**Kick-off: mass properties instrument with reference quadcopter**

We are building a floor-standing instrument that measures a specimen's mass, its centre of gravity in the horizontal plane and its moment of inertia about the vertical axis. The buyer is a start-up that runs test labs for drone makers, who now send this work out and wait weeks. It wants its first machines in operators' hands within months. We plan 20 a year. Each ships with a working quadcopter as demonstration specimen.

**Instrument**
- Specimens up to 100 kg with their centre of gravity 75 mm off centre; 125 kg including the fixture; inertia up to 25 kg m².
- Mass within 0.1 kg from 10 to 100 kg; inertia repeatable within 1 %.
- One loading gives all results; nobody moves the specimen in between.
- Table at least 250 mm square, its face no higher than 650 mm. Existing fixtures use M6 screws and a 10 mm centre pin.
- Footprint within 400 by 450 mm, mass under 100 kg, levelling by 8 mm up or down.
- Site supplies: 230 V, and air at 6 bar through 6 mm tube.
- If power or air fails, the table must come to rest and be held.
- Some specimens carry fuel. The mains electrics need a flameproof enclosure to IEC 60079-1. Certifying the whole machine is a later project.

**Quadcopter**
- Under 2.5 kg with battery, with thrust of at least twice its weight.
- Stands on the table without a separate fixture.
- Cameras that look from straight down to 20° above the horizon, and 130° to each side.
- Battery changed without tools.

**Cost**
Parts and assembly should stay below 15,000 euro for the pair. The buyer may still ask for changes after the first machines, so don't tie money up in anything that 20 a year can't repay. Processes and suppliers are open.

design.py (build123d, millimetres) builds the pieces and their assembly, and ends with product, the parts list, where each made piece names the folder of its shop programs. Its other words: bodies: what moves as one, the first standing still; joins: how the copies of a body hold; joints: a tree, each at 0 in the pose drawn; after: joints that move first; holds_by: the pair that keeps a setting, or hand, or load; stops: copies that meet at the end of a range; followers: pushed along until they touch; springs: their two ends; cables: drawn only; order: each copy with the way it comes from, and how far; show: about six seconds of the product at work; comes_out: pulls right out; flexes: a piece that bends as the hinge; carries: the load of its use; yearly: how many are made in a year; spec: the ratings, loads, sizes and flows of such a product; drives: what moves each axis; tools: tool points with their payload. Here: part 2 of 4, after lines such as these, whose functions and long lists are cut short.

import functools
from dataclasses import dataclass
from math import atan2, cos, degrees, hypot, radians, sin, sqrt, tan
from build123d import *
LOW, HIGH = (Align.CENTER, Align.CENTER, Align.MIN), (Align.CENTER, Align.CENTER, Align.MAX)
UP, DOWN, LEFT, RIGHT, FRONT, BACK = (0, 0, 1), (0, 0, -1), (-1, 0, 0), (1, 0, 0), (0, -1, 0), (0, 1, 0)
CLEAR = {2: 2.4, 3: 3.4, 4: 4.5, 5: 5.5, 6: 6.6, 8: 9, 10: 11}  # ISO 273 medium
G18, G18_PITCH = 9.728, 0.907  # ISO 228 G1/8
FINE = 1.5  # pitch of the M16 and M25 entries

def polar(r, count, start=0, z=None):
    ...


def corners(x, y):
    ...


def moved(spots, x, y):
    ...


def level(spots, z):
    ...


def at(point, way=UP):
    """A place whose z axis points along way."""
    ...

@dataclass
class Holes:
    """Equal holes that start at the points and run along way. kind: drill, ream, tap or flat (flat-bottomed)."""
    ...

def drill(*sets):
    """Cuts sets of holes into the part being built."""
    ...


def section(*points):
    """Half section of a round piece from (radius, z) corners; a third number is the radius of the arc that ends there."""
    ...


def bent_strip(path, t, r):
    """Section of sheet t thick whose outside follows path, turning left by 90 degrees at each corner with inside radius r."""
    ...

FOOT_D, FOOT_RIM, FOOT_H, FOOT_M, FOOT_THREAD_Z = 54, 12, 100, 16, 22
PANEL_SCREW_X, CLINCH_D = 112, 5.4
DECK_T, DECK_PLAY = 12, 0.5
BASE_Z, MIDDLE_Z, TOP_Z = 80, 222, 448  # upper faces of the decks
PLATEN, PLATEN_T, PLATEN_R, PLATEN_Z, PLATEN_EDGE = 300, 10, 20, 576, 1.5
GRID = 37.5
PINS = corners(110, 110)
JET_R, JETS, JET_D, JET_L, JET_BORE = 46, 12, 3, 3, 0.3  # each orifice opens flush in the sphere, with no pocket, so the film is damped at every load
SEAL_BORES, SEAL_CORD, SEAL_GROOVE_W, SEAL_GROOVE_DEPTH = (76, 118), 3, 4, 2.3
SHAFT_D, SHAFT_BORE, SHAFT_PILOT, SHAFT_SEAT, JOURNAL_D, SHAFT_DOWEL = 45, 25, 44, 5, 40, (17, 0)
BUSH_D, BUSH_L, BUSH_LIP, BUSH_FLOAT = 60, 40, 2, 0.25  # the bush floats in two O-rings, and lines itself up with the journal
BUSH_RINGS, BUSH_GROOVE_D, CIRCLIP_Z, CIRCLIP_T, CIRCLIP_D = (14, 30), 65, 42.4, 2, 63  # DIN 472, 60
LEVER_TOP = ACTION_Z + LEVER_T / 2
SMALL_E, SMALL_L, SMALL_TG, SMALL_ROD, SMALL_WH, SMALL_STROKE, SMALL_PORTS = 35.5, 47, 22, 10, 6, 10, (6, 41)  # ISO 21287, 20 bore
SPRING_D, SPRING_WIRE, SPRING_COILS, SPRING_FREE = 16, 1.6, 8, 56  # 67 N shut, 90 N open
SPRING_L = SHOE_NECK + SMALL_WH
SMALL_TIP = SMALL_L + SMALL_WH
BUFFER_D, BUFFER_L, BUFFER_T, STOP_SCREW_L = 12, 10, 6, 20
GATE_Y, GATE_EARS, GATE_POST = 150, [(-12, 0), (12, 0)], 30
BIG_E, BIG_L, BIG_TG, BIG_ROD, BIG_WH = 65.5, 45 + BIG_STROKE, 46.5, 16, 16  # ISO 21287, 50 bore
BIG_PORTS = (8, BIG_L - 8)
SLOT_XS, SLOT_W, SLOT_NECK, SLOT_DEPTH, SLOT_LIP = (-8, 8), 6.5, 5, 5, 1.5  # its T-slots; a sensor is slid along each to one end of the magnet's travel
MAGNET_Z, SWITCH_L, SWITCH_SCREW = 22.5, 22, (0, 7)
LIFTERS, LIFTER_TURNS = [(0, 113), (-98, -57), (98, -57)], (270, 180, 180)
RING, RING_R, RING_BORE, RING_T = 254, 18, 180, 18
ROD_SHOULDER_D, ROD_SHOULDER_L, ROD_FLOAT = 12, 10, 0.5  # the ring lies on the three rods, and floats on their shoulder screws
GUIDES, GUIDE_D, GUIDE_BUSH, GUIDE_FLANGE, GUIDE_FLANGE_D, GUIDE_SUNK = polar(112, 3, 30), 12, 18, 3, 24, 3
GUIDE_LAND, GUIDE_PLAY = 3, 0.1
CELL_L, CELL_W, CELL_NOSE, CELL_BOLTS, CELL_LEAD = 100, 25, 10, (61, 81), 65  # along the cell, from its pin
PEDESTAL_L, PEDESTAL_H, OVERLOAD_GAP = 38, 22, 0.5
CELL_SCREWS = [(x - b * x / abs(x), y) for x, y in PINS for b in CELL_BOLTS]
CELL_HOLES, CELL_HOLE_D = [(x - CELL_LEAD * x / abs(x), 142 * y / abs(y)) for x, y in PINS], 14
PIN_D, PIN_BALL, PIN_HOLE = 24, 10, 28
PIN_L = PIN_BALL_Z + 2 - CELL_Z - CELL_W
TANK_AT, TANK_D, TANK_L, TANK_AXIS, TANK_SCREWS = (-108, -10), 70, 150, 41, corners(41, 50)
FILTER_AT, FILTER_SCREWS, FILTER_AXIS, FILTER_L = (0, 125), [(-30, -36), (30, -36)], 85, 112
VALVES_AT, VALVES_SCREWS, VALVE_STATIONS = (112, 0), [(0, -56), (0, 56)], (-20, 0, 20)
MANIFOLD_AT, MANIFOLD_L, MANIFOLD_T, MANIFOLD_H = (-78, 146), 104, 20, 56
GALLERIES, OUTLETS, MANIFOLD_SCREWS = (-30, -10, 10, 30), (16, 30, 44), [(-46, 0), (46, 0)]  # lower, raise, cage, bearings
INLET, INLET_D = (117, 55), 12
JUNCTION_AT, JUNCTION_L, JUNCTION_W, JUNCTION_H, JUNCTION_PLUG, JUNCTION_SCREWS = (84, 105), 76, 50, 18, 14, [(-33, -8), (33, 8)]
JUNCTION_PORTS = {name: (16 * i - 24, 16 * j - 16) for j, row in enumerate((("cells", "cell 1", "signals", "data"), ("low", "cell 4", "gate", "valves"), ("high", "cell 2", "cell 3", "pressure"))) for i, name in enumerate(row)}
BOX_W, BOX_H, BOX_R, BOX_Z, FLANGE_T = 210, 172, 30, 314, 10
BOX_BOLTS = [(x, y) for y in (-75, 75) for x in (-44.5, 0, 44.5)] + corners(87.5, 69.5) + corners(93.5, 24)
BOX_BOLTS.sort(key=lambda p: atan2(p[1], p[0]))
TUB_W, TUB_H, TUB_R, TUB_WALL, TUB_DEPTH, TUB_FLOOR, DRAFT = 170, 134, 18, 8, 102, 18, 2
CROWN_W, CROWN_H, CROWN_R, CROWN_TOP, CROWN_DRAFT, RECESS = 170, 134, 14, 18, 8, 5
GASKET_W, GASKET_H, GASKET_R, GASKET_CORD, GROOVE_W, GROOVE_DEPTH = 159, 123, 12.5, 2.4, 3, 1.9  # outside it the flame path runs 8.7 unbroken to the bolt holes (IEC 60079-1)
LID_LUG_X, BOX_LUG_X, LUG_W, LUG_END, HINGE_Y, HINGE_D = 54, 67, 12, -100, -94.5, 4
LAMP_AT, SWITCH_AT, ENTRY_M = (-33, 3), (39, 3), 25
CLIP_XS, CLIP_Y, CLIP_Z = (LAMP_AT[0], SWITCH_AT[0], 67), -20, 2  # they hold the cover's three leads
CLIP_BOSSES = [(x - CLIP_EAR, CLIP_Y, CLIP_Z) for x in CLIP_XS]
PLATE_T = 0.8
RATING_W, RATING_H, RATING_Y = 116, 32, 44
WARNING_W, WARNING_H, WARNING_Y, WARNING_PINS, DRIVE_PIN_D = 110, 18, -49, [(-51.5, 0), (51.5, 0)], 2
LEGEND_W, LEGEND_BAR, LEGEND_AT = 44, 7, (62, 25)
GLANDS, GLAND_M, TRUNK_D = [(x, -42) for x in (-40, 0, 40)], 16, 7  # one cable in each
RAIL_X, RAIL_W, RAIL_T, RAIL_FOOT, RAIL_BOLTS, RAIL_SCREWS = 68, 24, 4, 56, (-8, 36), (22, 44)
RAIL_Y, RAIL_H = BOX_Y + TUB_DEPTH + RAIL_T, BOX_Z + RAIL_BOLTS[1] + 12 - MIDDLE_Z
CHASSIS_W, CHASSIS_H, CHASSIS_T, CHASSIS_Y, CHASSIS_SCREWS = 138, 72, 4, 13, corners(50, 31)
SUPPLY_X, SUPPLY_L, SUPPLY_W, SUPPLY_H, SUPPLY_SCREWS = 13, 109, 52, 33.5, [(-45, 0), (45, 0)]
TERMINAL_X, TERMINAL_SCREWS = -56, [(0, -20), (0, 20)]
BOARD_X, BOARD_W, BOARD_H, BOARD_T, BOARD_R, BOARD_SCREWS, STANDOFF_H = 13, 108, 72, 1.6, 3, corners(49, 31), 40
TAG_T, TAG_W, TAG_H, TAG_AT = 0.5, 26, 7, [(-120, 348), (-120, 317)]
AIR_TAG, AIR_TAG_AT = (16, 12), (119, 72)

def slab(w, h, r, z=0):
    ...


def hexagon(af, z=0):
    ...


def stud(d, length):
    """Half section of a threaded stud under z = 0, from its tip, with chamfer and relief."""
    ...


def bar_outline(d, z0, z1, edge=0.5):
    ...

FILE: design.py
def tube(outside, bore, length):
    with BuildPart() as part:
        with BuildSketch():
            Circle(outside / 2)
            if bore:
                Circle(bore / 2, mode=Mode.SUBTRACT)
        extrude(amount=length)
    return part.part


def make_cage_spring():
    return tube(SPRING_D, SPRING_D - 2 * SPRING_WIRE, SPRING_L)


# ================================================================ lift and scale
RING_HOLES = [Holes("lift rods", "drill", ROD_SHOULDER_D + 2 * ROD_FLOAT, level(LIFTERS, RING_T), RING_T), Holes("rod screw heads", "flat", 20, level(LIFTERS, RING_T), RING_T - ROD_SHOULDER_L + ROD_FLOAT, blind=True),
              Holes("bush flanges", "flat", GUIDE_FLANGE_D + 1, level(GUIDES, RING_T), GUIDE_FLANGE, blind=True), Holes("guide bushes H7", "ream", GUIDE_BUSH, level(GUIDES, RING_T), RING_T),
              Holes("cells and overload stops", "tap", 8, level(CELL_SCREWS + PINS, RING_T), RING_T)]
GUIDE_BUSH_OUTLINE = [(GUIDE_BUSH / 2 - 0.5, -RING_T), (GUIDE_BUSH / 2 + 0.02, 1 - RING_T), (GUIDE_BUSH / 2 + 0.02, -GUIDE_FLANGE), (GUIDE_FLANGE_D / 2, -GUIDE_FLANGE), (GUIDE_FLANGE_D / 2, 0)]
GUIDE_BUSH_BORE = [((GUIDE_D + GUIDE_PLAY) / 2, 0), ((GUIDE_D + GUIDE_PLAY) / 2, -GUIDE_LAND), (GUIDE_D / 2 + 0.75, -GUIDE_LAND - 1), (GUIDE_D / 2 + 0.75, -RING_T)]


def make_guide_bush():
    with BuildPart() as bush:
        revolve(section(*GUIDE_BUSH_OUTLINE, *GUIDE_BUSH_BORE), Axis.Z)
    return bush.part


def make_lift_ring():
    with BuildPart() as ring:
        extrude(slab(RING, RING, RING_R), amount=RING_T)
        Cylinder(RING_BORE / 2, RING_T, align=LOW, mode=Mode.SUBTRACT)
        drill(*RING_HOLES)
    return ring.part


PEDESTAL_HOLES = [Holes("cell screws", "drill", CLEAR[8], [(b - sum(CELL_BOLTS) / 2, 0, PEDESTAL_H) for b in CELL_BOLTS], PEDESTAL_H)]


def make_cell_pedestal():
    with BuildPart() as block:
        Box(PEDESTAL_L, CELL_W, PEDESTAL_H, align=LOW)
        drill(*PEDESTAL_HOLES)
    return block.part


PIN_STUD, PIN_SEAT = 14, PIN_BALL / 2 + 2
PIN_OUTLINE = stud(8, PIN_STUD) + [(7, 0), (PIN_D / 2, PIN_D / 2 - 7), (PIN_D / 2, PIN_L - 2), (PIN_D / 2 - 2, PIN_L)]
PIN_BORE = [(PIN_BALL / 2 + 0.3, PIN_L), (PIN_BALL / 2 - 0.022, PIN_L - 0.3), (PIN_BALL / 2 - 0.022, PIN_L - PIN_SEAT)]
PIN_HOLES = [Holes("tommy hole", "drill", 5, [(PIN_D / 2, 0, 12)], PIN_D, LEFT)]


def make_cell_pin():
    with BuildPart() as pin:
        revolve(section((0, -PIN_STUD), *PIN_OUTLINE, *PIN_BORE, (0, PIN_L - PIN_SEAT)), Axis.Z)
        drill(*PIN_HOLES)
    return pin.part


MANIFOLD_PORTS = [(x, -MANIFOLD_T / 2, z) for x, count in zip(GALLERIES, (3, 3, 2, 3)) for z in OUTLETS[-count:]]
MANIFOLD_HOLES = [Holes("galleries", "drill", 5, [(x, 0, 0) for x in GALLERIES], OUTLETS[-1] + 3, UP, True), Holes("inlets", "tap", 6, [(x, 0, 0) for x in GALLERIES], 8, UP),
                  Holes("deck screws", "tap", 5, level(MANIFOLD_SCREWS, 0), 10, UP, True), Holes("outlet passages", "drill", 4.2, MANIFOLD_PORTS, MANIFOLD_T / 2, BACK, True), Holes("outlets", "tap", 5, MANIFOLD_PORTS, 6, BACK)]


def make_manifold():
    with BuildPart() as block:
        Box(MANIFOLD_L, MANIFOLD_T, MANIFOLD_H, align=LOW)
        drill(*MANIFOLD_HOLES)
    return block.part


# ================================================================ control box
def drafted(w, h, r, z0, z1, angle):
    """A rounded block of this size at z0 that narrows toward z1."""
    lean = abs(z1 - z0) * tan(radians(angle))
    with BuildPart() as block:
        loft([slab(w, h, r, z0), slab(w - 2 * lean, h - 2 * lean, r - lean, z1)], ruled=True)
    return block.part


MOUTH = (TUB_W - 2 * TUB_WALL, TUB_H - 2 * TUB_WALL, TUB_R - TUB_WALL)


def box_room():
    with BuildPart() as room:
        add(drafted(*MOUTH, 0, TUB_FLOOR - TUB_DEPTH, DRAFT))
        fillet(room.edges().group_by(Axis.Z)[0], 4)
    return room.part


def box_casting(stock=0):
    """The box as cast; stock lies on the joint face and on the back."""
    with BuildPart() as box:
        add(drafted(BOX_W, BOX_H, BOX_R, 0, -FLANGE_T, DRAFT))
        add(drafted(TUB_W, TUB_H, TUB_R, -FLANGE_T, -TUB_DEPTH - stock, DRAFT))
        fillet([e for e in box.edges() if abs(e.center().Z + FLANGE_T) < 1e-3 and abs(e.center().X) < TUB_W / 2 + 1 and abs(e.center().Y) < TUB_H / 2 + 1], 3)
        with Locations((-BOX_LUG_X, LUG_END + 10), (BOX_LUG_X, LUG_END + 10)):
            add(drafted(LUG_W, 20, 2, 0, -FLANGE_T, DRAFT))
        add(box_room(), mode=Mode.SUBTRACT)
        if stock:
            extrude(box.faces().sort_by(Axis.Z)[-1], amount=stock)
    return box.part


BOX_FACE_HOLES = [Holes("cover bolts", "tap", 6, level(BOX_BOLTS, 0), FLANGE_T)]
BOX_BACK_HOLES = [Holes("glands", "tap", GLAND_M, level(GLANDS, -TUB_DEPTH), TUB_FLOOR, UP, pitch=FINE), Holes("rail screws", "tap", 6, [(x, y, -TUB_DEPTH) for x in (-RAIL_X, RAIL_X) for y in RAIL_BOLTS], 10, UP, True)]
BOX_JIG_HOLES = [Holes("mounting plate", "tap", 4, level(moved(CHASSIS_SCREWS, 0, CHASSIS_Y), TUB_FLOOR - TUB_DEPTH), 8, blind=True),
                 *[Holes("hinge", "ream", HINGE_D - 0.03, [(s * (BOX_LUG_X + LUG_W / 2), HINGE_Y, -FLANGE_T / 2)], LUG_W, (-s, 0, 0)) for s in (-1, 1)]]


def make_control_box():
    with BuildPart() as box:
        add(box_casting())
        drill(*BOX_FACE_HOLES, *BOX_BACK_HOLES, *BOX_JIG_HOLES)
    return box.part


KNUCKLE = 11
LID_MOUTH = (MOUTH[0] - 6, MOUTH[1] - 6, MOUTH[2] - 3)  # the crown over it is 13 thick: 80 MPa at the 15 bar of an overpressure test


def lid_room():
    with BuildPart() as room:
        add(drafted(*LID_MOUTH, 0, RECESS, CROWN_DRAFT))
        fillet(room.edges().group_by(Axis.Z)[-1], 3)
        with Locations(*CLIP_BOSSES):
            Cone(5.5, 6.5, RECESS - CLIP_Z, align=LOW, mode=Mode.SUBTRACT)
        fillet(room.edges(Select.LAST).group_by(Axis.Z)[-1], 2)
    return room.part


def lid_casting(stock=0):
    """The cover as cast; stock lies on the joint face."""
    with BuildPart() as lid:
        add(drafted(BOX_W, BOX_H, BOX_R, 0, FLANGE_T, DRAFT))
        fillet(lid.edges().group_by(Axis.Z)[-1], 2)
        add(drafted(CROWN_W, CROWN_H, CROWN_R, FLANGE_T, CROWN_TOP, CROWN_DRAFT))
        fillet(lid.edges().group_by(Axis.Z)[-1], 4)
        fillet([e for e in lid.edges() if abs(e.center().Z - FLANGE_T) < 1e-3 and abs(e.center().X) < CROWN_W / 2 + 1 and abs(e.center().Y) < CROWN_H / 2 + 1], 2)
        with Locations((-LID_LUG_X, LUG_END + 10), (LID_LUG_X, LUG_END + 10)):
            add(drafted(LUG_W, 20, 2, 0, FLANGE_T - 0.5, DRAFT))
        add(lid_room(), mode=Mode.SUBTRACT)
        if stock:
            extrude(lid.faces().sort_by(Axis.Z)[0], amount=stock)
        with BuildSketch() as knuckles:
            with Locations((-LID_LUG_X, HINGE_Y), (LID_LUG_X, HINGE_Y)):
                Rectangle(LUG_W, KNUCKLE)
            fillet(knuckles.vertices().group_by(Axis.Y)[0], 2)
        extrude(amount=FLANGE_T, dir=DOWN, taper=DRAFT)
        with BuildSketch(Plane.YZ):  # the knuckles are round behind, to turn clear of the shell
            with Locations((HINGE_Y, -FLANGE_T)):
                Rectangle(2 * KNUCKLE, FLANGE_T)
            with Locations((HINGE_Y, -FLANGE_T / 2)):
                Circle(KNUCKLE / 2, mode=Mode.SUBTRACT)
        extrude(amount=BOX_W / 2, both=True, mode=Mode.SUBTRACT)
    return lid.part


SPOT_DEPTH, COVER_BOLT_L = 1.5, 18
LID_HOLES = [Holes("cover bolts", "drill", CLEAR[6], level(BOX_BOLTS, FLANGE_T), FLANGE_T), Holes("spot faces", "flat", 11.5, level(BOX_BOLTS, FLANGE_T), SPOT_DEPTH, blind=True),
             Holes("lamp and isolator", "tap", ENTRY_M, level([LAMP_AT, SWITCH_AT], CROWN_TOP), CROWN_TOP - RECESS, pitch=FINE),
             Holes("drive pins", "drill", DRIVE_PIN_D, level(moved(WARNING_PINS, 0, WARNING_Y), CROWN_TOP), 5, blind=True)]
CLIP_HOLES = Holes("clip screws", "tap", 4, CLIP_BOSSES, 6.5, UP, True)
LID_JIG_HOLES = [Holes("hinge", "drill", HINGE_D + 0.3, [(s * (LID_LUG_X + LUG_W / 2), HINGE_Y, -FLANGE_T / 2)], LUG_W, (-s, 0, 0)) for s in (-1, 1)]


def make_box_cover():
    with BuildPart() as lid:
        add(lid_casting())
        with BuildSketch():
            RectangleRounded(GASKET_W + GROOVE_W, GASKET_H + GROOVE_W, GASKET_R + GROOVE_W / 2)
            RectangleRounded(GASKET_W - GROOVE_W, GASKET_H - GROOVE_W, GASKET_R - GROOVE_W / 2, mode=Mode.SUBTRACT)
        extrude(amount=GROOVE_DEPTH, mode=Mode.SUBTRACT)
        drill(*LID_HOLES, CLIP_HOLES, *LID_JIG_HOLES)
    return lid.part


RAIL_BOLT_Z = [BOX_Z + b - MIDDLE_Z for b in RAIL_BOLTS]


def make_box_rail():
    with BuildPart() as rail:
        extrude(Plane.XZ * bent_strip([(-RAIL_FOOT, 0), (0, 0), (0, RAIL_H)], RAIL_T, RAIL_T), amount=RAIL_W / 2, both=True)
        with Locations(*[(-s, 0) for s in RAIL_SCREWS]):
            Cylinder(CLEAR[6] / 2, RAIL_T, align=LOW, mode=Mode.SUBTRACT)
        with BuildSketch(Plane.YZ):
            with Locations(*[(0, z) for z in RAIL_BOLT_Z]):
                Circle(CLEAR[6] / 2)
        extrude(amount=-RAIL_T, mode=Mode.SUBTRACT)
    return rail.part


CHASSIS_HOLES = [Holes("box screws", "drill", CLEAR[4], level(CHASSIS_SCREWS, CHASSIS_T), CHASSIS_T), Holes("standoffs", "drill", 4.2, level(moved(BOARD_SCREWS, BOARD_X, 0), CHASSIS_T), CHASSIS_T),
                 Holes("terminal block", "tap", 3, level(moved(TERMINAL_SCREWS, TERMINAL_X, 0), CHASSIS_T), CHASSIS_T), Holes("supply", "drill", CLEAR[3], level(moved(SUPPLY_SCREWS, SUPPLY_X, 0), 0), CHASSIS_T, UP, sink=6.8)]


def make_mounting_plate():
    with BuildPart() as plate:
        extrude(slab(CHASSIS_W, CHASSIS_H, 5), amount=CHASSIS_T)
        drill(*CHASSIS_HOLES)
    return plate.part


def make_controller_board():
    with BuildPart() as board:
        with BuildSketch():
            RectangleRounded(BOARD_W, BOARD_H, BOARD_R)
            with Locations(*BOARD_SCREWS):
                Circle(1.6, mode=Mode.SUBTRACT)
        extrude(amount=BOARD_T)
    return board.part


def label(w, h, t, holes=()):
    with BuildPart() as plate:
        with BuildSketch():
            RectangleRounded(w, h, 1)
            for hole in holes:
                with Locations(hole):
                    Circle(DRIVE_PIN_D / 2 + 0.15, mode=Mode.SUBTRACT)
        extrude(amount=t)
    return plate.part


def make_rating_plate():
    return label(RATING_W, RATING_H, PLATE_T)


def make_warning_plate():
    return label(WARNING_W, WARNING_H, PLATE_T, WARNING_PINS)


def make_socket_tag():
    return label(TAG_W, TAG_H, TAG_T)


def make_air_tag():
    return label(*AIR_TAG, TAG_T)


def make_switch_legend():
    with BuildPart() as plate:
        with BuildSketch():
            Polygon((0, 0), (-LEGEND_W, 0), (-LEGEND_W, -LEGEND_BAR), (-LEGEND_BAR, -LEGEND_BAR), (-LEGEND_BAR, -LEGEND_W), (0, -LEGEND_W), align=None)
        extrude(amount=PLATE_T)
    return plate.part


# ================================================================ quadcopter: z = 0 is the underside of the airframe, the nose points to +x
DRONE_Z = 744
DRONE = Pos(0, 0, DRONE_Z)
BODY_HALF, SIDE_END, CORNER_FACE, NOSE_X, NOSE_HALF = 85, 83, 40, 143, 26
ARM_ANGLE, ARM_REACH, ARM_Z, ARM_RISE = 58, 162, 15, 44
ARM_D, ARM_WALL, ARM_BEND_R, ARM_BEND, ARM_FIRST, ARM_SOCKET, ARM_END = 11, 1, 22, 60, 18, 22, 128
ARM_SLOPE = (ARM_RISE - 2 * ARM_BEND_R * (1 - cos(radians(ARM_BEND)))) / sin(radians(ARM_BEND))
ARM_LAST = ARM_END - ARM_FIRST - 2 * ARM_BEND_R * sin(radians(ARM_BEND)) - ARM_SLOPE * cos(radians(ARM_BEND))
TAIL_X, TAIL_HALF = SIDE_END + CORNER_FACE * sin(radians(ARM_ANGLE)), BODY_HALF - CORNER_FACE * cos(radians(ARM_ANGLE))
QUARTERS = corners(1, 1)
ARM_ROOTS = [Pos(a * (SIDE_END + TAIL_X) / 2, b * (BODY_HALF + TAIL_HALF) / 2, ARM_Z) * Rot(0, 0, degrees(atan2(b * sin(radians(ARM_ANGLE)), a * cos(radians(ARM_ANGLE))))) for a, b in QUARTERS]
PODS = [root * Pos(ARM_REACH, 0, ARM_RISE) for root in ARM_ROOTS]
BLOCK_W, BLOCK_H, BLOCK_IN, BLOCK_OUT = 22, 25, 26, 5
SPAR_Y, RIB_X, RIB_L, RIB_H = 58, 96, 104, 10
SKIN, FLOOR_T, GLUE = 2, 3, 0.15
CANOPY_ROWS = [(-120, 24, 36, 35, 22, 37), (-83, 30, 36, 45, 27, 49), (-35, 30, 37, 47, 28, 55), (20, 30, 36, 48, 27, 54), (83, 29, 31, 45, 22, 48), (146, 22, 22, 33, 10, 35)]  # x, crease height, shoulder y and z, spine y and z
SCOOP_TIP, SCOOP_Z, SCOOP = (-15, 3), 33, [(-25, 85), (-16, 73), (8, 73), (36, 85)]
LEDGE_Z, LEDGE = 37, [(4, 76), (22, 59), (54, 52), (72, 63), (60, 78)]
CANOPY_POSTS = corners(62, 40)
STACKS, STACK_SCREWS, STACK_Z = (-28, 30), corners(15.25, 15.25), 10  # speed controller and flight controller, 30.5 mm pattern
LEAD_HOLE, RANGER_HOLE, RADIO_HOLE, PAN_LEAD = (-88, 0), (54, -53.5), (90, -38), (0, 8)
GNSS_AT, GNSS_Z = (-102, 22), 47
BAY_FRONT, BAY_HALF, BAY_H, BAY_CORNER = 86, 75, 46, 12
BAY_SIDE = [(-110, 53), (-84, BAY_HALF), (BAY_FRONT - BAY_CORNER, BAY_HALF), (BAY_FRONT, BAY_HALF - BAY_CORNER)]
DOME_AT, DOME_R, DOME_H, RANGER_AT, RANGER_D = (-16, 52), 22, 13, (54, -57), 16
LATCH_X, LATCH_W, LATCH_SCREWS = 15, 22, [(-6, -30), (6, -30)]
PACK_L, PACK_W, PACK_H, PACK_PAD = 138, 60, 41, (80, 30, 4)  # the pad is squeezed to 3
XT90_W, XT90_T, XT90_PITCH, XT90_Z, XT90_SOCKET, XT90_PLUG, XT90_NOSE = 21, 10, 11, -8, 15, 13, 10  # the bay's plug meets the airframe's socket as the bay is latched on
BAY_PILOTS, BAY_PILOT_D, BAY_PILOT_L, PACK_LEAD_D, PACK_LEAD_Z = moved([(0, -17), (0, 17)], *LEAD_HOLE), 5, 28, 5, -41
NUB_AT, NUB_D, NUB_H = (33, -68), 7, 3
LEG_D, LEG_WALL, LEG_TOP, LEG_BOSS, LEG_SOCKET, TIP_R = 8, 1, (99, 74, 2), 26, 6, 5
TIP_Z = PLATEN_Z + sqrt(TIP_R ** 2 - 3 ** 2) - DRONE_Z  # the feet sit in the platen's corner holes
LEG_WAYS = [Vector(a * (3.5 * GRID - LEG_TOP[0]), b * (3.5 * GRID - LEG_TOP[1]), TIP_Z - LEG_TOP[2]) for a, b in QUARTERS]
LEG_AXES = [Plane(origin=(a * LEG_TOP[0], b * LEG_TOP[1], LEG_TOP[2]), z_dir=w, x_dir=w.cross(Vector(UP))).location for (a, b), w in zip(QUARTERS, LEG_WAYS)]
LEG_L = round(LEG_WAYS[0].length - LEG_SOCKET - 1)
LEG_SCREWS, LEG_PAD, LEG_SCREW_L = (11, 21), 8, 6.5  # two screws pin each leg in its socket
LEG_SIDES = [leg * Rot(0, 0, 90 + 90 * a * b) for leg, (a, b) in zip(LEG_AXES, QUARTERS)]
LEG_SCREW_AT = [side * at((LEG_PAD, 0, z), RIGHT) for side in LEG_SIDES for z in LEG_SCREWS]
POD_D, POD_LOW, POD_TOP, POD_TAIL, POD_WALL, COLLAR_D, COLLAR_L = 34, -10, 9, 58, 2.5, 17, 6
MOTOR_D, MOTOR_H, MOTOR_BASE, MOTOR_SCREWS, HUB_SCREWS, HUB_T = 33, 13, 3, polar(9.5, 4, 45), [(-6, 0), (6, 0)], 3
PROP_R, PROP_ANGLES = 152, (65, 122, 84, 130)
BLADE_ROWS = [(11, 11, 6, 2.6), (30, 20, 21, 2.6), (55, 29, 18, 2.2), (90, 26, 13, 1.8), (125, 18, 10, 1.4), (PROP_R, 6, 8, 1)]  # radius, chord, pitch angle, thickness
LENS_W, LENS_H = 24, 8
GIMBAL_X, MOUNT_R, MOUNT_LOW, MOUNT_NECK, MOUNT_SCREWS = 117, 30, -69, -50, polar(17, 3, 0)
EYE_R, EYE_Z, EYE_HALF, YOKE_TOP, PAN, TILT = 30, -106, 20, 36, -68, 18  # so low that both lenses' axes pass under the bay at 20 up and 130 to the side
GM_D, GM_H, GM_BORE, GM_SCREWS = 28, 11, 5, polar(8, 3, 30)  # gimbal motor
PAN_LIMIT, PAN_LUG, PAN_LUG_H, TILT_LIMITS, TILT_PIN_R, TILT_PIN_Y = 150, 10, 5, (-90, 25), 12, -17.6  # a lug meets a rib, and a pin the ends of its groove
CAMERA_D, CAMERA_OFFSET, CAMERA_FACE = 16, 12.5, 21
PAN_PLACE = Pos(GIMBAL_X, 0, EYE_Z) * Rot(0, 0, PAN)
TILT_PLACE = PAN_PLACE * Rot(0, -TILT, 0)
PILOT_HOLE = 2.2  # for 2.9 mm tapping screws


def body_plan(inset, z):
    side = [(-TAIL_X, TAIL_HALF), (-SIDE_END, BODY_HALF), (SIDE_END, BODY_HALF), (TAIL_X, TAIL_HALF), (NOSE_X, NOSE_HALF)]
    with BuildSketch(Plane.XY.offset(z)) as plan:
        Polygon(*[(x, -y) for x, y in side], *side[::-1], align=None)
        if inset:
            offset(amount=-inset, kind=Kind.INTERSECTION)
        fillet(plan.vertices(), 6 - inset)
    return plan.sketch


def outline_at(points, z):
    return Face(Wire.make_polygon([(x, y, z) for x, y in points]))


@functools.cache
def canopy_body(inset):
    """The canopy's outside, or the room that lies inset within it."""
    wide, drop = BODY_HALF + 3, 1.2 * inset
    with BuildPart() as body:
        faces = []
        for x, crease, shoulder_y, shoulder_z, spine_y, spine_z in CANOPY_ROWS:
            side = [(wide, -5), (wide, crease - drop), (shoulder_y, shoulder_z - drop), (spine_y, spine_z - drop)]
            faces.append(Face(Wire.make_polygon([(x, y, z) for y, z in side + [(0, spine_z + 1 - drop)] + [(-y, z) for y, z in side[::-1]]])))
        loft(faces)
        extrude(body_plan(inset, -inset), amount=80, mode=Mode.INTERSECT)
        x0, z0 = SCOOP_TIP
        for s in (-1, 1):
            def scoop(f):
                spots = [(x0 + (x - x0) * f + 1.3 * inset * (1 if k > 1 else -1), BODY_HALF + 0.4 + (y - BODY_HALF) * f - 1.2 * inset) for k, (x, y) in enumerate(SCOOP)]
                return outline_at([(x, s * y) for x, y in spots + [(spots[-1][0], wide + 5), (spots[0][0], wide + 5)]], z0 + (SCOOP_Z - z0) * f - 0.5 * inset)

            def ledge(grow, z):
                cx, cy = (sum(v) / len(LEDGE) for v in zip(*LEDGE))
                return outline_at([(cx + (x - cx) * (1 + grow / 24), s * (cy + (y - cy) * (1 + grow / 12))) for x, y in LEDGE], z)

            loft([scoop(0.02), scoop(1.5)], ruled=True, mode=Mode.SUBTRACT)
            loft([ledge(inset, LEDGE_Z - inset), ledge(inset + 11, LEDGE_Z + 18 - inset)], ruled=True, mode=Mode.SUBTRACT)
    return body.part


def make_canopy():
    with BuildPart() as ribs:
        with Locations(*level(CANOPY_POSTS, FLOOR_T)):
            Cylinder(3.5, 60, align=LOW)
        add(canopy_body(SKIN / 2), mode=Mode.INTERSECT)
    with BuildPart() as canopy:
        add(canopy_body(0))
        add(canopy_body(SKIN), mode=Mode.SUBTRACT)
        add(ribs.part)
        with Locations((*GNSS_AT, GNSS_Z)):
            Cylinder(8, 10, align=HIGH)  # seat of the antenna
            Cylinder(3.2, 10, align=HIGH, mode=Mode.SUBTRACT)
        with Locations(*[root * Pos(0, 0, -ARM_Z - 1) for root in ARM_ROOTS]):
            Box(14, BLOCK_W + 0.8, BLOCK_H + 1.4, align=LOW, mode=Mode.SUBTRACT)
        with BuildSketch(Plane.XZ):  # the nose sweeps up over the gimbal
            Polygon((TAIL_X + 2, -1), (NOSE_X + 2, -1), (NOSE_X + 2, 16), align=None)
        extrude(amount=BODY_HALF, both=True, mode=Mode.SUBTRACT)
        with Locations(*level(CANOPY_POSTS, FLOOR_T)):
            Cylinder(PILOT_HOLE / 2, 9, align=LOW, mode=Mode.SUBTRACT)
    return canopy.part

def make_airframe():
    with BuildPart() as frame:
        extrude(body_plan(SKIN + 0.4, 0), amount=FLOOR_T)
        with BuildSketch(Plane.XY.offset(FLOOR_T)):  # rim, which closes the nose under the canopy
            add(body_plan(SKIN + 0.4, 0))
            add(body_plan(2 * SKIN + 0.4, 0), mode=Mode.SUBTRACT)
            Rectangle(2 * SIDE_END, 2 * BODY_HALF, mode=Mode.SUBTRACT)
        extrude(amount=13)
        with Locations((0, -SPAR_Y, FLOOR_T), (0, SPAR_Y, FLOOR_T)):
            Box(2 * SIDE_END + 6, FLOOR_T, RIB_H, align=LOW)  # spars
        with Locations(*[(0, y, FLOOR_T) for _, y in STACK_SCREWS[:2]]):
            Box(2 * RIB_X, FLOOR_T, STACK_Z - FLOOR_T - 1, align=LOW)  # ribs under the controllers
        with Locations((-RIB_X, 0, FLOOR_T), (RIB_X, 0, FLOOR_T)):
            Box(2 * SKIN, RIB_L, RIB_H, align=LOW)  # ribs from arm to arm
        with Locations(*LEG_SCREW_AT):
            Cylinder(3.2, LEG_PAD, align=HIGH)
        for root, leg in zip(ARM_ROOTS, LEG_AXES):
            with Locations(root * Pos((BLOCK_OUT - BLOCK_IN) / 2, 0, -ARM_Z)):
                add(extrude(slab(BLOCK_IN + BLOCK_OUT, BLOCK_W, 3), amount=BLOCK_H, mode=Mode.PRIVATE))
            with Locations(leg):
                Cone(7.5, 6, LEG_BOSS, align=LOW)
            with Locations(leg * Pos(0, 0, LEG_SOCKET)):
                Cylinder(LEG_D / 2 + GLUE, LEG_BOSS, align=LOW, mode=Mode.SUBTRACT)
            with Locations(root * Pos(-ARM_SOCKET, 0, 0) * Rot(0, 90, 0)):
                Cylinder(ARM_D / 2 + GLUE, 40, align=LOW, mode=Mode.SUBTRACT)
                Cylinder(ARM_D / 2 - ARM_WALL, BLOCK_IN - ARM_SOCKET, align=HIGH, mode=Mode.SUBTRACT)
        with Locations(*LEG_SCREW_AT):
            Cylinder(PILOT_HOLE / 2, LEG_PAD, align=HIGH, mode=Mode.SUBTRACT)
        for s in (-1, 1):  # keepers of the bay's latches
            with Locations((LATCH_X, s * (BAY_HALF + 2), 0)):
                Box(12, 3, 9, align=HIGH)
            with Locations((LATCH_X, s * (BAY_HALF + 4.5), -6)):
                Box(12, 3, 3, align=HIGH)
        bosses = [p for x in STACKS for p in moved(STACK_SCREWS, x, 0)]
        with Locations(*bosses):
            Cylinder(3.5, STACK_Z, align=LOW)
            Cylinder(PILOT_HOLE / 2, STACK_Z, align=LOW, mode=Mode.SUBTRACT)
        with Locations(*CANOPY_POSTS, *moved(MOUNT_SCREWS, GIMBAL_X, 0)):
            Cylinder(1.6, FLOOR_T, align=LOW, mode=Mode.SUBTRACT)
        with Locations(LEAD_HOLE):  # sleeve of the socket
            Box(XT90_T + 2 * SKIN, XT90_W + 2 * SKIN, XT90_Z + XT90_SOCKET, align=LOW)
            Box(XT90_T + 2 * GLUE, XT90_W + 2 * GLUE, XT90_Z + XT90_SOCKET, align=LOW, mode=Mode.SUBTRACT)
        with Locations(*BAY_PILOTS):  # they lead the bay onto the socket
            add(turned((0, -BAY_PILOT_L), (1, -BAY_PILOT_L), (BAY_PILOT_D / 2, 4 - BAY_PILOT_L), (BAY_PILOT_D / 2, 0), (0, 0)))
        with Locations(RANGER_AT):  # the range finder's stalk passes through the bay, so that no lead ties the bay on
            add(tube(RANGER_D, RANGER_D - 4 + 2 * GLUE, -BAY_H))
        for hole, r in (((GIMBAL_X, 0), 11), (RANGER_HOLE, 2.5), (RADIO_HOLE, 3)):  # cable ways
            with Locations(hole):
                Cylinder(r, FLOOR_T, align=LOW, mode=Mode.SUBTRACT)
    return frame.part


def bay_plan(inset, z):
    with BuildSketch(Plane.XY.offset(z)) as plan:
        Polygon(*[(x, -y) for x, y in BAY_SIDE], *BAY_SIDE[::-1], align=None)
        if inset:
            offset(amount=-inset, kind=Kind.INTERSECTION)
        fillet(plan.vertices(), 6 - inset)
    return plan.sketch


def make_battery_bay():
    with BuildPart() as bay:
        extrude(bay_plan(0, 0), amount=-BAY_H)
        fillet(bay.edges().group_by(Axis.Z)[0], 2.5)
        domes = [(DOME_AT[0], s * DOME_AT[1], DOME_R - DOME_H - BAY_H) for s in (-1, 1)]
        with Locations(*domes):
            Sphere(DOME_R, rotation=(0, 0, 90))
        extrude(bay_plan(SKIN, 0), amount=SKIN - BAY_H, mode=Mode.SUBTRACT)
        with Locations(*domes):
            Sphere(DOME_R - SKIN, rotation=(0, 0, 90), mode=Mode.SUBTRACT)
        with BuildSketch(Plane.XY.offset(SKIN - BAY_H)):  # fence round the pack
            Rectangle(PACK_L + 0.6 + 2 * SKIN, PACK_W + 0.6 + 2 * SKIN)
            Rectangle(PACK_L + 0.6, PACK_W + 0.6, mode=Mode.SUBTRACT)
        extrude(amount=8)
        for s in (-1, 1):
            with BuildSketch(Plane.XZ.offset(s * BAY_HALF)):  # the slanting bead along each side
                Polygon((-48, -3), (-48, -4.5), (68, -16), (68, -14.5), align=None)
                with Locations((LATCH_X, -BAY_H / 2)):
                    Rectangle(LATCH_W + 1, BAY_H, mode=Mode.SUBTRACT)
            extrude(amount=s * 1.2)
            with Locations(*[at((LATCH_X + x, s * BAY_HALF, z), (0, s, 0)) for x, z in LATCH_SCREWS]):
                Cylinder(3.5, 7, align=HIGH)
                Cylinder(PILOT_HOLE / 2, 7, align=HIGH, mode=Mode.SUBTRACT)
        with Locations((*RANGER_AT, -BAY_H)):
            Cylinder(RANGER_D / 2 + 0.4, SKIN, align=LOW, mode=Mode.SUBTRACT)
        with Locations((*NUB_AT, -BAY_H)):
            Cylinder(NUB_D / 2, NUB_H, align=HIGH)
        with Locations((*LEAD_HOLE, SKIN - BAY_H)):  # holder of the plug
            Box(XT90_T + 2 * SKIN, 2 * BAY_PILOTS[1][1] + 10, BAY_H - SKIN + XT90_Z - 1, align=LOW)
            with Locations((10, 0)):
                Box(XT90_T + 20, XT90_PITCH + PACK_LEAD_D + 1, BAY_H - SKIN + XT90_Z - XT90_PLUG, align=LOW, mode=Mode.SUBTRACT)
        with Locations((*LEAD_HOLE, XT90_Z)):
            Box(XT90_T + 2 * GLUE, XT90_W + 2 * GLUE, XT90_PLUG, align=HIGH, mode=Mode.SUBTRACT)
        with Locations(*BAY_PILOTS):
            Cylinder(BAY_PILOT_D / 2 + 0.25, BAY_PILOT_L + 2, align=HIGH, mode=Mode.SUBTRACT)
    return bay.part


def make_battery_pad():
    with BuildPart() as pad:
        extrude(slab(*PACK_PAD[:2], 5), amount=PACK_PAD[2])
    return pad.part


def arm_line():
    """Corners of the arm's centre line, from the bottom of its socket."""
    lead = ARM_BEND_R * tan(radians(ARM_BEND / 2))
    return [(-ARM_SOCKET, 0, 0), (ARM_FIRST + lead, 0, 0), (ARM_END - ARM_LAST - lead, 0, ARM_RISE), (ARM_END, 0, ARM_RISE)]


def make_arm():
    with BuildPart() as arm:
        with BuildLine() as line:
            FilletPolyline(*arm_line(), radius=ARM_BEND_R)
        with BuildSketch(Plane.YZ.offset(-ARM_SOCKET)):
            Circle(ARM_D / 2)
            Circle(ARM_D / 2 - ARM_WALL, mode=Mode.SUBTRACT)
        sweep(path=line.line)
    return arm.part


LEG_HOLES = Holes("socket screws", "drill", 3, [(LEG_D / 2, 0, z - LEG_SOCKET) for z in LEG_SCREWS], LEG_D / 2 - 1, LEFT)


def make_leg():
    with BuildPart() as leg:
        add(tube(LEG_D, LEG_D - 2 * LEG_WALL, LEG_L))
        drill(LEG_HOLES)
    return leg.part


def make_motor_pod():
    with BuildPart() as pod:
        for x, w, z0, z1, r in ((-POD_TAIL, 14.6, -7.3, 7.3, 7), (-32, 19, -8.4, 8, 6), (-5, 31, POD_LOW + 0.4, POD_TOP - 0.4, 3)):
            with BuildSketch(Plane.YZ.offset(x)):
                with Locations((0, (z0 + z1) / 2)):
                    RectangleRounded(w, z1 - z0, r)
        loft()
        with Locations(at((-POD_TAIL, 0, 0), RIGHT)):
            add(turned((0, 0), *bar_outline(COLLAR_D, 0, COLLAR_L), (0, COLLAR_L)))
        revolve(section((0, POD_LOW), (POD_D / 2 - 1.5, POD_LOW), (POD_D / 2, POD_LOW + 1.5, -1.5), (POD_D / 2, POD_TOP), (0, POD_TOP)), Axis.Z)
        with Locations((0, 0, POD_LOW)):
            Cylinder(POD_D / 2 - POD_WALL - 1, POD_TOP - POD_LOW - POD_WALL, align=LOW, mode=Mode.SUBTRACT)
        with Locations(Pos(ARM_END - ARM_REACH, 0, 0) * Rot(0, 90, 0)):
            Cylinder(ARM_D / 2 + GLUE, POD_TAIL, align=HIGH, mode=Mode.SUBTRACT)
            Cylinder(ARM_D / 2 - ARM_WALL, ARM_REACH - ARM_END, align=LOW, mode=Mode.SUBTRACT)
        with Locations((POD_D / 2, 0, 0)):
            Box(POD_D / 2, LENS_W - 6 + 2 * GLUE, LENS_H - 2 + 2 * GLUE, mode=Mode.SUBTRACT)  # window of the lamp
        with Locations(*level(MOTOR_SCREWS, POD_TOP)):
            Cylinder(CLEAR[3] / 2, POD_WALL, align=HIGH, mode=Mode.SUBTRACT)
        with Locations((0, 0, POD_TOP)):
            Cylinder(5, POD_WALL, align=HIGH, mode=Mode.SUBTRACT)
    return pod.part


def make_pod_cap():
    with BuildPart() as cap:
        with BuildSketch():
            Circle(POD_D / 2 - POD_WALL - 1 - GLUE)
            with Locations(*MOTOR_SCREWS):
                Circle(1.6, mode=Mode.SUBTRACT)  # for the key of the motor's screws
        extrude(amount=SKIN)
    return cap.part


PAN_MOTOR_Z = EYE_Z + YOKE_TOP


def sector(outside, middle, half, z):
    """Part of a ring round the pan motor, half degrees to each side of its middle."""
    with BuildSketch(Plane.XY.offset(z)) as sketch:
        Circle(outside)
        Circle(GM_D / 2 + 0.8, mode=Mode.SUBTRACT)
        Polygon((0, 0), *[polar(2 * outside, 1, middle + side * half)[0] for side in (-1, 1)], align=None, mode=Mode.INTERSECT)
    return sketch.sketch


def make_gimbal_mount():
    with BuildPart() as mount:
        with BuildSketch(Plane.XY.offset(MOUNT_LOW)) as plan:
            RegularPolygon(MOUNT_R - 1, 8, major_radius=False, rotation=22.5)
            fillet(plan.vertices(), 8)
        extrude(amount=MOUNT_NECK - MOUNT_LOW)
        chamfer(mount.edges().group_by(Axis.Z)[0], 1.5)
        Cylinder(22, 12, align=HIGH)  # flange under the airframe
        Cylinder(15, -MOUNT_NECK, align=HIGH)
        with Locations((0, 0, PAN_MOTOR_Z + GM_H)):
            Cylinder(MOUNT_R - 5, GM_H, align=HIGH, mode=Mode.SUBTRACT)
        extrude(sector(MOUNT_R - 4, 0, 180 - PAN_LIMIT - PAN_LUG, MOUNT_LOW), amount=GM_H)
        Cylinder(12, -PAN_MOTOR_Z - GM_H - FLOOR_T, align=HIGH, mode=Mode.SUBTRACT)
        Cylinder(GM_BORE / 2, -MOUNT_LOW, align=HIGH, mode=Mode.SUBTRACT)
        with Locations(*GM_SCREWS, PAN_LEAD):
            Cylinder(CLEAR[2] / 2, -MOUNT_LOW, align=HIGH, mode=Mode.SUBTRACT)
        with Locations(*MOUNT_SCREWS):
            Cylinder(PILOT_HOLE / 2, 9, align=HIGH, mode=Mode.SUBTRACT)
    return mount.part


CHEEK_Y, CHEEK_SEAT = EYE_HALF + 0.6, EYE_HALF + 5.6
TILT_MOTOR = Pos(0, CHEEK_Y, 0) * Rot(90, 0, 0)
PIVOT_Y, YOKE_BROW = -EYE_HALF + 1, 28
PIVOT_SEAT_D, PIVOT_W = 10.03, 4  # for a 623 bearing, bonded


def make_gimbal_yoke():
    with BuildPart() as room:
        Sphere(EYE_R + 0.8, rotation=(90, 0, 0))
        with Locations((0, 0, YOKE_BROW)):
            Box(3 * EYE_R, 3 * EYE_R, 2 * EYE_R, align=HIGH)
        Box(4 * EYE_R, 2 * CHEEK_Y, 4 * EYE_R, mode=Mode.INTERSECT)
    with BuildPart() as yoke:
        revolve(section((0, -EYE_R), (EYE_R, 0, -EYE_R), (EYE_R - 2.5, 23), (18, YOKE_TOP, -16), (0, YOKE_TOP)), Axis.Z)
        add(room.part, mode=Mode.SUBTRACT)
        extrude(sector(17.8, 180, PAN_LUG, YOKE_TOP), amount=PAN_LUG_H)
        with Locations(*[at((0, -CHEEK_Y, z), FRONT) for z in (0, TILT_PIN_R)]):
            Cylinder(1.5 + GLUE, EYE_R, align=LOW, mode=Mode.SUBTRACT)  # for the pivot pin and the stop pin
        with Locations(*[TILT_MOTOR * Pos(x, y) for x, y in GM_SCREWS]):
            Cylinder(CLEAR[2] / 2, 12, align=HIGH, mode=Mode.SUBTRACT)
            with Locations((0, 0, CHEEK_Y - CHEEK_SEAT)):
                Cylinder(2.3, 10, align=HIGH, mode=Mode.SUBTRACT)
        with Locations(*level(GM_SCREWS, YOKE_TOP)):
            Cylinder(CLEAR[2] / 2, 10, align=HIGH, mode=Mode.SUBTRACT)
            with Locations((0, 0, -2)):
                Cylinder(2.3, 10, align=HIGH, mode=Mode.SUBTRACT)
        with Locations((0, 0, YOKE_TOP)):
            Cylinder(GM_BORE / 2, 10, align=HIGH, mode=Mode.SUBTRACT)
        with BuildSketch(Plane.YZ):  # cable way from the pan shaft down the cheek
            Polygon((0, -2), (25, -2), (25, 23), (14, 33), (6, 34.5), (0, YOKE_TOP - 0.5), align=None)
        extrude(amount=2, both=True, mode=Mode.SUBTRACT)
    return yoke.part


EYE_MOUTH = 19


def make_camera_shell():
    with BuildPart() as barrels:
        with Locations(*[at((17, 0, z), RIGHT) for z in (-CAMERA_OFFSET, CAMERA_OFFSET)]):
            Cylinder(CAMERA_D / 2 + 4, EYE_R, align=LOW)
        Sphere(EYE_R - 1, rotation=(90, 0, 0), mode=Mode.INTERSECT)
    with BuildPart() as room:
        Sphere(EYE_R - SKIN, rotation=(90, 0, 0))
        Box(3 * EYE_R, 2 * (EYE_HALF - SKIN), 3 * EYE_R, mode=Mode.INTERSECT)
    with BuildPart() as shell:
        Sphere(EYE_R, rotation=(90, 0, 0))
        Box(3 * EYE_R, 2 * EYE_HALF, 3 * EYE_R, mode=Mode.INTERSECT)
        add(room.part, mode=Mode.SUBTRACT)
        add(barrels.part)
        with Locations(*[at((10, 0, z), RIGHT) for z in (-CAMERA_OFFSET, CAMERA_OFFSET)]):
            Cylinder(CAMERA_D / 2 + GLUE, EYE_R, align=LOW, mode=Mode.SUBTRACT)
            with Locations((0, 0, CAMERA_FACE - 10)):
                Cone(CAMERA_D / 2 + GLUE, CAMERA_D / 2 + 2.5, 10, align=LOW, mode=Mode.SUBTRACT)
        with Locations(at((0, -EYE_HALF, 0), BACK)):
            Cylinder(TILT_PIN_R + 3.5, 5, align=LOW)  # seat of the 623 bearing, and floor of the stop's groove
            Cylinder(4.2, 5, align=LOW, mode=Mode.SUBTRACT)
            with Locations((0, 0, EYE_HALF + PIVOT_Y)):
                Cylinder(PIVOT_SEAT_D / 2, PIVOT_W, align=LOW, mode=Mode.SUBTRACT)
        play = 0.3
        short = degrees(play / TILT_PIN_R)
        with BuildSketch(Plane.XZ.offset(EYE_HALF)):
            with BuildLine() as groove:
                CenterArc((0, 0), TILT_PIN_R, 90 - TILT_LIMITS[1] + short, TILT_LIMITS[1] - TILT_LIMITS[0] - 2 * short)
            SlotArc(groove.wire(), 3 + 2 * play)
        extrude(amount=-3, mode=Mode.SUBTRACT)
        with Locations(at((0, EYE_HALF, 0), BACK)):
            Cylinder(EYE_MOUTH + GLUE, 3, align=HIGH, mode=Mode.SUBTRACT)
    return shell.part


def make_camera_cap():
    """A cup that takes the tilt motor; z = 0 is the shell's side."""
    deep = GM_H - CHEEK_Y + EYE_HALF
    with BuildPart() as cap:
        r = GM_D / 2 + 0.6
        revolve(section((GM_BORE / 2, deep), (r, deep), (r, 0), (EYE_MOUTH, 0), (EYE_MOUTH, SKIN), (r + 1.4, SKIN), (r + 1.4, deep + 1.4), (GM_BORE / 2, deep + 1.4)), Axis.Z)
        with Locations(*level(GM_SCREWS, deep)):
            Cylinder(CLEAR[2] / 2, SKIN, align=LOW, mode=Mode.SUBTRACT)
    return cap.part


# ================================================================ standard parts
def hex_socket(af, top, depth):
    extrude(hexagon(af, top), amount=-depth, mode=Mode.SUBTRACT)


def shank(d, length):
    tip = min(0.1 * d + 0.1, 0.6)
    return [(0, -length), (d / 2 - tip, -length), (d / 2, tip - length)]


KEY = {2: 1.5, 3: 2.5, 4: 3, 5: 4, 6: 5, 8: 6, 10: 8}


@functools.cache
def cap_screw(d, length):
    """ISO 4762"""
    r = {2: 3.8, 3: 5.5, 4: 7, 5: 8.5, 6: 10, 8: 13, 10: 16}[d] / 2
    with BuildPart() as screw:
        revolve(section(*shank(d, length), (d / 2, 0), (r, 0), (r, 0.9 * d), (r - 0.1 * d, d), (0, d)), Axis.Z)
        hex_socket(KEY[d], d, 0.55 * d)
    return screw.part


@functools.cache
def button_screw(d, length):
    """ISO 7380"""
    r, h, key = {3: (2.85, 1.65, 2), 4: (3.8, 2.2, 2.5), 6: (5.25, 3.3, 4)}[d]
    with BuildPart() as screw:
        revolve(section(*shank(d, length), (d / 2, 0), (r, 0), (r, 0.15 * h), (0.62 * key, h, -1.1 * r), (0, h)), Axis.Z)
        hex_socket(key, h, 0.6 * h)
    return screw.part


@functools.cache
def flat_screw(d, length):
    """ISO 10642"""
    with BuildPart() as screw:
        revolve(section(*shank(d, length), (d / 2, -0.62 * d), (1.12 * d, 0), (0, 0)), Axis.Z)
        hex_socket({3: 2, 4: 2.5, 8: 5}[d], 0, 0.4 * d)
    return screw.part


@functools.cache
def set_screw(d, length):
    """ISO 4026"""
    with BuildPart() as screw:
        revolve(section(*shank(d, length), (d / 2, 0), (0, 0)), Axis.Z)
        hex_socket(d / 2, 0, d / 2)
    return screw.part


@functools.cache
def tapping_screw(length):
    """ISO 7049, 2.9 mm"""
    with BuildPart() as screw:
        revolve(section((0, -length), (0.3, -length), (1.45, 2.3 - length), (1.45, 0), (2.75, 0), (2.75, 1.1), (1.6, 2.2), (0, 2.2)), Axis.Z)
        with Locations((0, 0, 2.2)):
            Box(2.8, 0.6, 1.4, align=HIGH, mode=Mode.SUBTRACT)
            Box(0.6, 2.8, 1.4, align=HIGH, mode=Mode.SUBTRACT)
    return screw.part


def hex_bolt(d, length, af, head):
    with BuildPart() as bolt:
        extrude(hexagon(af), amount=head)
        revolve(section(*shank(d, length), (d / 2, 0), (0, 0)), Axis.Z)
    return bolt.part


def nut(d, af, height):
    with BuildPart() as part:
        extrude(hexagon(af), amount=height)
        edge = 0.06 * af
        revolve(section((d / 2, 0), (af / 2, 0), (0.6 * af, edge), (0.6 * af, height - edge), (af / 2, height), (d / 2, height)), Axis.Z, mode=Mode.INTERSECT)
    return part.part


def rod(d, z0, z1):
    with BuildPart() as part:
        revolve(section((0, z0), *bar_outline(d, z0, z1, 0.08 * d), (0, z1)), Axis.Z)
    return part.part


def turned(*points):
    with BuildPart() as part:
        revolve(section(*points), Axis.Z)
    return part.part


def shoulder_screw(d, length, thread, reach, head, height):
    """ISO 7379; the shoulder stands on z = 0."""
    with BuildPart() as screw:
        revolve(section(*shank(thread, reach), (thread / 2, 0), (d / 2 - 0.01, 0), (d / 2 - 0.01, length), (head / 2, length), (head / 2, length + height), (0, length + height)), Axis.Z)
        hex_socket(d / 2, length + height, height / 2)
    return screw.part


def ball(d):
    with BuildPart() as part:
        Sphere(d / 2)
    return part.part


def o_ring(bore):
    with BuildPart() as ring:
        Torus((bore + SEAL_CORD) / 2, SEAL_CORD / 2)
    return ring.part


def fitting(thread, reach, af, body, length, bore, passage=2.5):
    """A straight fitting: thread below z = 0, hexagon and round body above, a socket for the tube at its end."""
    with BuildPart() as part:
        extrude(hexagon(af), amount=4)
        revolve(section(*shank(thread, reach), (thread / 2, 0), (body / 2, 0), (body / 2, length - 2), (body / 2 - 1, length - 2), (body / 2 - 1, length - 1), (body / 2, length - 1), (body / 2, length), (0, length)), Axis.Z)
        if bore:
            with Locations((0, 0, length)):
                Cylinder(bore / 2 + 0.1, length - 5, align=HIGH, mode=Mode.SUBTRACT)
                Cylinder(passage / 2, length + reach, align=HIGH, mode=Mode.SUBTRACT)
    return part.part


FITTING_L, CONTROL_L, CHECK_L, SENSOR_L, GLAND_L, INLET_L = 17, 22, 30, 30, 20, 22


def make_foot():
    with BuildPart() as foot:
        r = FOOT_D / 2
        revolve(section((0, 0), (r - 1, 0), (r, 1), (r, FOOT_RIM - 2), (r - 2.5, FOOT_RIM + 0.5, -2.5), (11, FOOT_THREAD_Z - 7), (FOOT_M / 2, FOOT_THREAD_Z - 7), (FOOT_M / 2, FOOT_H - 1.5), (FOOT_M / 2 - 1.5, FOOT_H), (0, FOOT_H)), Axis.Z)
        extrude(hexagon(17, FOOT_THREAD_Z), amount=-7)
    return foot.part


def make_drive_pin():
    r = DRIVE_PIN_D / 2 + 0.03
    return turned(*shank(2 * r, 5), (r, 0), (1.85, 0), (0, 1.3, -2))


def make_restrictor():
    """z = 0 lies in the bearing face."""
    r = JET_D / 2 + 0.015
    return turned((JET_BORE / 2, 0), (r, 0), (r, JET_L - 0.3), (r - 0.3, JET_L), (0.8, JET_L), (0.8, 0.5), (JET_BORE / 2, 0.5))


def make_clinch_nut():
    return turned((2, -0.9), (CLINCH_D / 2, -0.9), (CLINCH_D / 2, 0), (3.95, 0), (3.95, 2), (2, 2))


def make_cable_bush():
    r = CELL_HOLE_D / 2 - 0.05
    return turned((r - 1.5, -DECK_T - 1), (r, -DECK_T - 1), (r, 0), (r + 2, 0), (r + 2, 1.5), (r, 1.5), (r - 1.5, 0, -1.5))


def make_air_bush():
    r = JOURNAL_D / 2
    return turned(*bar_outline(BUSH_D, 0, BUSH_L, 1), (r + 1, BUSH_L), (r, BUSH_L - 1), (r, 0))


def make_bush_circlip():
    with BuildPart() as clip:
        with BuildSketch():
            Circle(CIRCLIP_D / 2)
            Circle(CIRCLIP_D / 2 - 5.4, mode=Mode.SUBTRACT)
            with Locations((CIRCLIP_D / 2, 0)):
                Rectangle(20, 14, mode=Mode.SUBTRACT)
        extrude(amount=CIRCLIP_T)
    return clip.part


def make_stop_buffer():
    r = BUFFER_D / 2
    return turned((0, 0), (r - 1, 0), (r, 1), (r, BUFFER_L), (3.02, BUFFER_L), (3.02, BUFFER_T), (0, BUFFER_T))


def make_junction_box():
    """It hangs under z = 0; the plugs of its leads are drawn with it"""
    with BuildPart() as box:
        extrude(slab(JUNCTION_L, JUNCTION_W, 4), amount=-JUNCTION_H)
        with Locations(*level(JUNCTION_PORTS.values(), -JUNCTION_H)):
            Cylinder(5, JUNCTION_PLUG, align=HIGH)
        drill(Holes("fixing", "drill", CLEAR[4], level(JUNCTION_SCREWS, 0), JUNCTION_H))
    return box.part


LIFTER_THREADS = [Holes("fixing", "flat", 8, level(corners(BIG_TG / 2, BIG_TG / 2), BIG_L), 16), Holes("ports", "flat", G18, [(0, -BIG_E / 2, z) for z in BIG_PORTS], 7.5, BACK, pitch=G18_PITCH)]
LIFT_ROD_THREAD = Holes("load", "flat", 10, [(0, 0, BIG_L + BIG_WH)], 18)


def make_lift_cylinder():
    with BuildPart() as body:
        extrude(slab(BIG_E, BIG_E, 6.5), amount=BIG_L)
        with Locations((0, 0, BIG_L)):
            Cylinder(BIG_ROD / 2 + 0.05, BIG_L - 14, align=HIGH, mode=Mode.SUBTRACT)
        with Locations(*[(x, BIG_E / 2 - SLOT_DEPTH) for x in SLOT_XS]):
            Box(SLOT_W, SLOT_DEPTH - SLOT_LIP, BIG_L, align=(Align.CENTER, Align.MIN, Align.MIN), mode=Mode.SUBTRACT)
            Box(SLOT_NECK, SLOT_DEPTH, BIG_L, align=(Align.CENTER, Align.MIN, Align.MIN), mode=Mode.SUBTRACT)
        drill(*LIFTER_THREADS)
    return body.part


def make_lift_rod():
    with BuildPart() as part:
        with Locations((0, 0, 14)):
            Cylinder(BIG_ROD / 2, BIG_L + BIG_WH - 14, align=LOW)
        drill(LIFT_ROD_THREAD)
    return part.part


SMALL_THREADS = [Holes("fixing", "flat", 5, [(0, y, z) for y, z in corners(SMALL_TG / 2, SMALL_TG / 2)], 10, RIGHT), Holes("ports", "flat", 5, [(x, 0, SMALL_E / 2) for x in SMALL_PORTS], 4.5)]
SMALL_ROD_THREAD = Holes("load", "flat", 6, [(SMALL_TIP, 0, 0)], 12, LEFT)


def make_small_cylinder():
    with BuildPart() as body:
        extrude(Plane.YZ * slab(SMALL_E, SMALL_E, 3.5), amount=SMALL_L)
        with Locations(at((SMALL_L, 0, 0), RIGHT)):
            Cylinder(SMALL_ROD / 2 + 0.05, SMALL_L - 12, align=HIGH, mode=Mode.SUBTRACT)
        drill(*SMALL_THREADS)
    return body.part


def make_small_rod():
    with BuildPart() as part:
        with Locations(at((SMALL_TIP, 0, 0), RIGHT)):
            Cylinder(SMALL_ROD / 2, SMALL_TIP - 12, align=HIGH)
        drill(SMALL_ROD_THREAD)
    return part.part


SWITCH_THREAD = Holes("clamp", "flat", 3, [(*SWITCH_SCREW, SLOT_DEPTH)], SLOT_DEPTH - 0.2)


def make_lift_switch():
    """z = 0 is the slot's floor, on which its set screw bears."""
    with BuildPart() as switch:
        with Locations((0, 0, 0.2)):
            Box(SLOT_W - 0.2, SWITCH_L, SLOT_DEPTH - SLOT_LIP - 0.2, align=LOW)
            Box(SLOT_NECK - 0.2, SWITCH_L, SLOT_DEPTH - 0.2, align=LOW)
        drill(SWITCH_THREAD)
    return switch.part


CELL_THREAD = Holes("load", "flat", 8, [(0, 0, CELL_W)], 18)


def make_load_cell():
    with BuildPart() as cell:
        with Locations((CELL_L / 2 - CELL_NOSE, 0)):
            Box(CELL_L, CELL_W, CELL_W, align=LOW)
        with Locations(*[at((30, s * CELL_W / 2, CELL_W / 2), (0, s, 0)) for s in (-1, 1)]):
            Cylinder(9, 8, align=HIGH, mode=Mode.SUBTRACT)  # gauge pockets
        drill(CELL_THREAD, Holes("fixing", "drill", 8.5, [(b, 0, CELL_W) for b in CELL_BOLTS], CELL_W))
    return cell.part


def make_optical_gate():
    with BuildPart() as gate:
        extrude(slab(32, 12, 3), amount=3)
        with Locations((0, 1)):
            Box(10, 18, 18, align=LOW)
        with Locations((0, -3, LEVER_TOP - MIDDLE_Z - GATE_POST)):
            Box(10, 12, 5, mode=Mode.SUBTRACT)
        drill(Holes("fixing", "drill", 3.2, level(GATE_EARS, 3), 3))
    return gate.part


GATE_POST_THREAD = Holes("screw", "flat", 3, [(0, 0, GATE_POST)], 7)


def make_gate_post():
    with BuildPart() as part:
        add(hex_bolt(3, 6, 5.5, GATE_POST))
        drill(GATE_POST_THREAD)
    return part.part


TANK_THREADS = [Holes("port", "flat", G18, [(0, s * TANK_L / 2, TANK_AXIS)], 8, (0, -s, 0), pitch=G18_PITCH) for s in (-1, 1)]


def make_reservoir():
    r, half = TANK_D / 2, TANK_L / 2
    with BuildPart() as tank:
        with Locations(*[(0, y) for y in {y for _, y in TANK_SCREWS}]):
            Box(2 * TANK_SCREWS[0][0] + 12, 14, 3, align=LOW)
            Box(36, 14, 12, align=LOW)
        with Locations(at((0, 0, TANK_AXIS), BACK)):
            add(turned((0, -half), (10, -half), (r, 20 - half, -27), (r, half - 20), (10, half, -27), (0, half)))
            Cylinder(r - 1.5, TANK_L - 40, mode=Mode.SUBTRACT)
            Cylinder(3, TANK_L, mode=Mode.SUBTRACT)
        drill(*TANK_THREADS, Holes("fixing", "drill", CLEAR[5], level(TANK_SCREWS, 3), 3))
    return tank.part


FILTER_OUTLETS = (-9, 9)


def make_air_preparation():
    """Filter, coalescer and regulator in a row, on their foot."""
    with BuildPart() as unit:
        with Locations((0, 0, FILTER_AXIS)):
            Box(FILTER_L, 38, 28)
        for x in (38, 0):
            with Locations((x, 0, 12)):
                add(turned((0, 0), (4, 0), (4, 8), (16, 20, -13), (16, FILTER_AXIS - 26), (0, FILTER_AXIS - 26)))
        with Locations((-38, 0, FILTER_AXIS - 44)):
            Cylinder(14, 30, align=LOW)  # regulator's knob
        with Locations(at((-38, 19, FILTER_AXIS), BACK)):
            Cylinder(13, 8, align=LOW)  # gauge
        with Locations((0, -20.5)):
            Box(80, 3, FILTER_AXIS + 10, align=LOW)
        with Locations((0, -33)):
            Box(80, 24, 3, align=LOW)
        drill(Holes("fixing", "drill", CLEAR[5], level(FILTER_SCREWS, 3), 3), Holes("inlet", "flat", 6.2, [(FILTER_L / 2, 0, FILTER_AXIS)], 15, LEFT),
              Holes("outlets", "flat", 6.2, [(-FILTER_L / 2, y, FILTER_AXIS) for y in FILTER_OUTLETS], 15, RIGHT))
    return unit.part


VALVES_H, VALVE_END = 46, 39
VALVE_PORTS = [(x, y, VALVES_H) for y, count in zip(VALVE_STATIONS, (2, 1, 2)) for x in (-16, 0)[:count]]  # lift, cage, exciter


def make_valve_terminal():
    """Two 5/2 valves and a 3/2 valve on a common base, with silenced exhausts."""
    with BuildPart() as unit:
        extrude(slab(30, 126, 4), amount=4)
        Box(50, 96, 24, align=LOW)
        with Locations(*[(0, y) for y in VALVE_STATIONS]):
            Box(50, 18, VALVES_H, align=LOW)
        with Locations(*[(17, y) for y in VALVE_STATIONS]):
            Box(16, 16, VALVES_H + 10, align=LOW)  # coils
        with Locations((0, -VALVE_END), (0, VALVE_END)):
            Cylinder(8, VALVES_H, align=LOW)  # multipole plug and supply port
        drill(Holes("fixing", "drill", CLEAR[5], level(VALVES_SCREWS, 4), 4), Holes("outlets", "flat", 4.2, VALVE_PORTS, 13),
              Holes("supply", "flat", 6.2, [(0, VALVE_END, VALVES_H)], 15))
    return unit.part


def make_air_inlet():
    with BuildPart() as inlet:
        extrude(hexagon(15), amount=5)
        revolve(section((3.1, -INLET_L), (INLET_D / 2, -INLET_L), (INLET_D / 2, 0), (6.5, 5), (6.5, 12), (5.5, 13), (3.1, 13)), Axis.Z)
        Cylinder(3.1, 5, align=LOW, mode=Mode.SUBTRACT)
    return inlet.part


SOCKET_L = 12


def panel_socket(d):
    r = d / 2
    return turned((0, -SOCKET_L), (r, -SOCKET_L), (r, 0), (r + 1.5, 0), (r + 1.5, 3), (r - 0.5, 3), (r - 0.5, 10), (r - 2, 10), (r - 2, 4), (0, 4))


def make_earth_terminal():
    return turned(*shank(6, SOCKET_L), (3, 0), (5, 0), (5, 3), (7.5, 3), (7.5, 8), (6.5, 9), (0, 9))
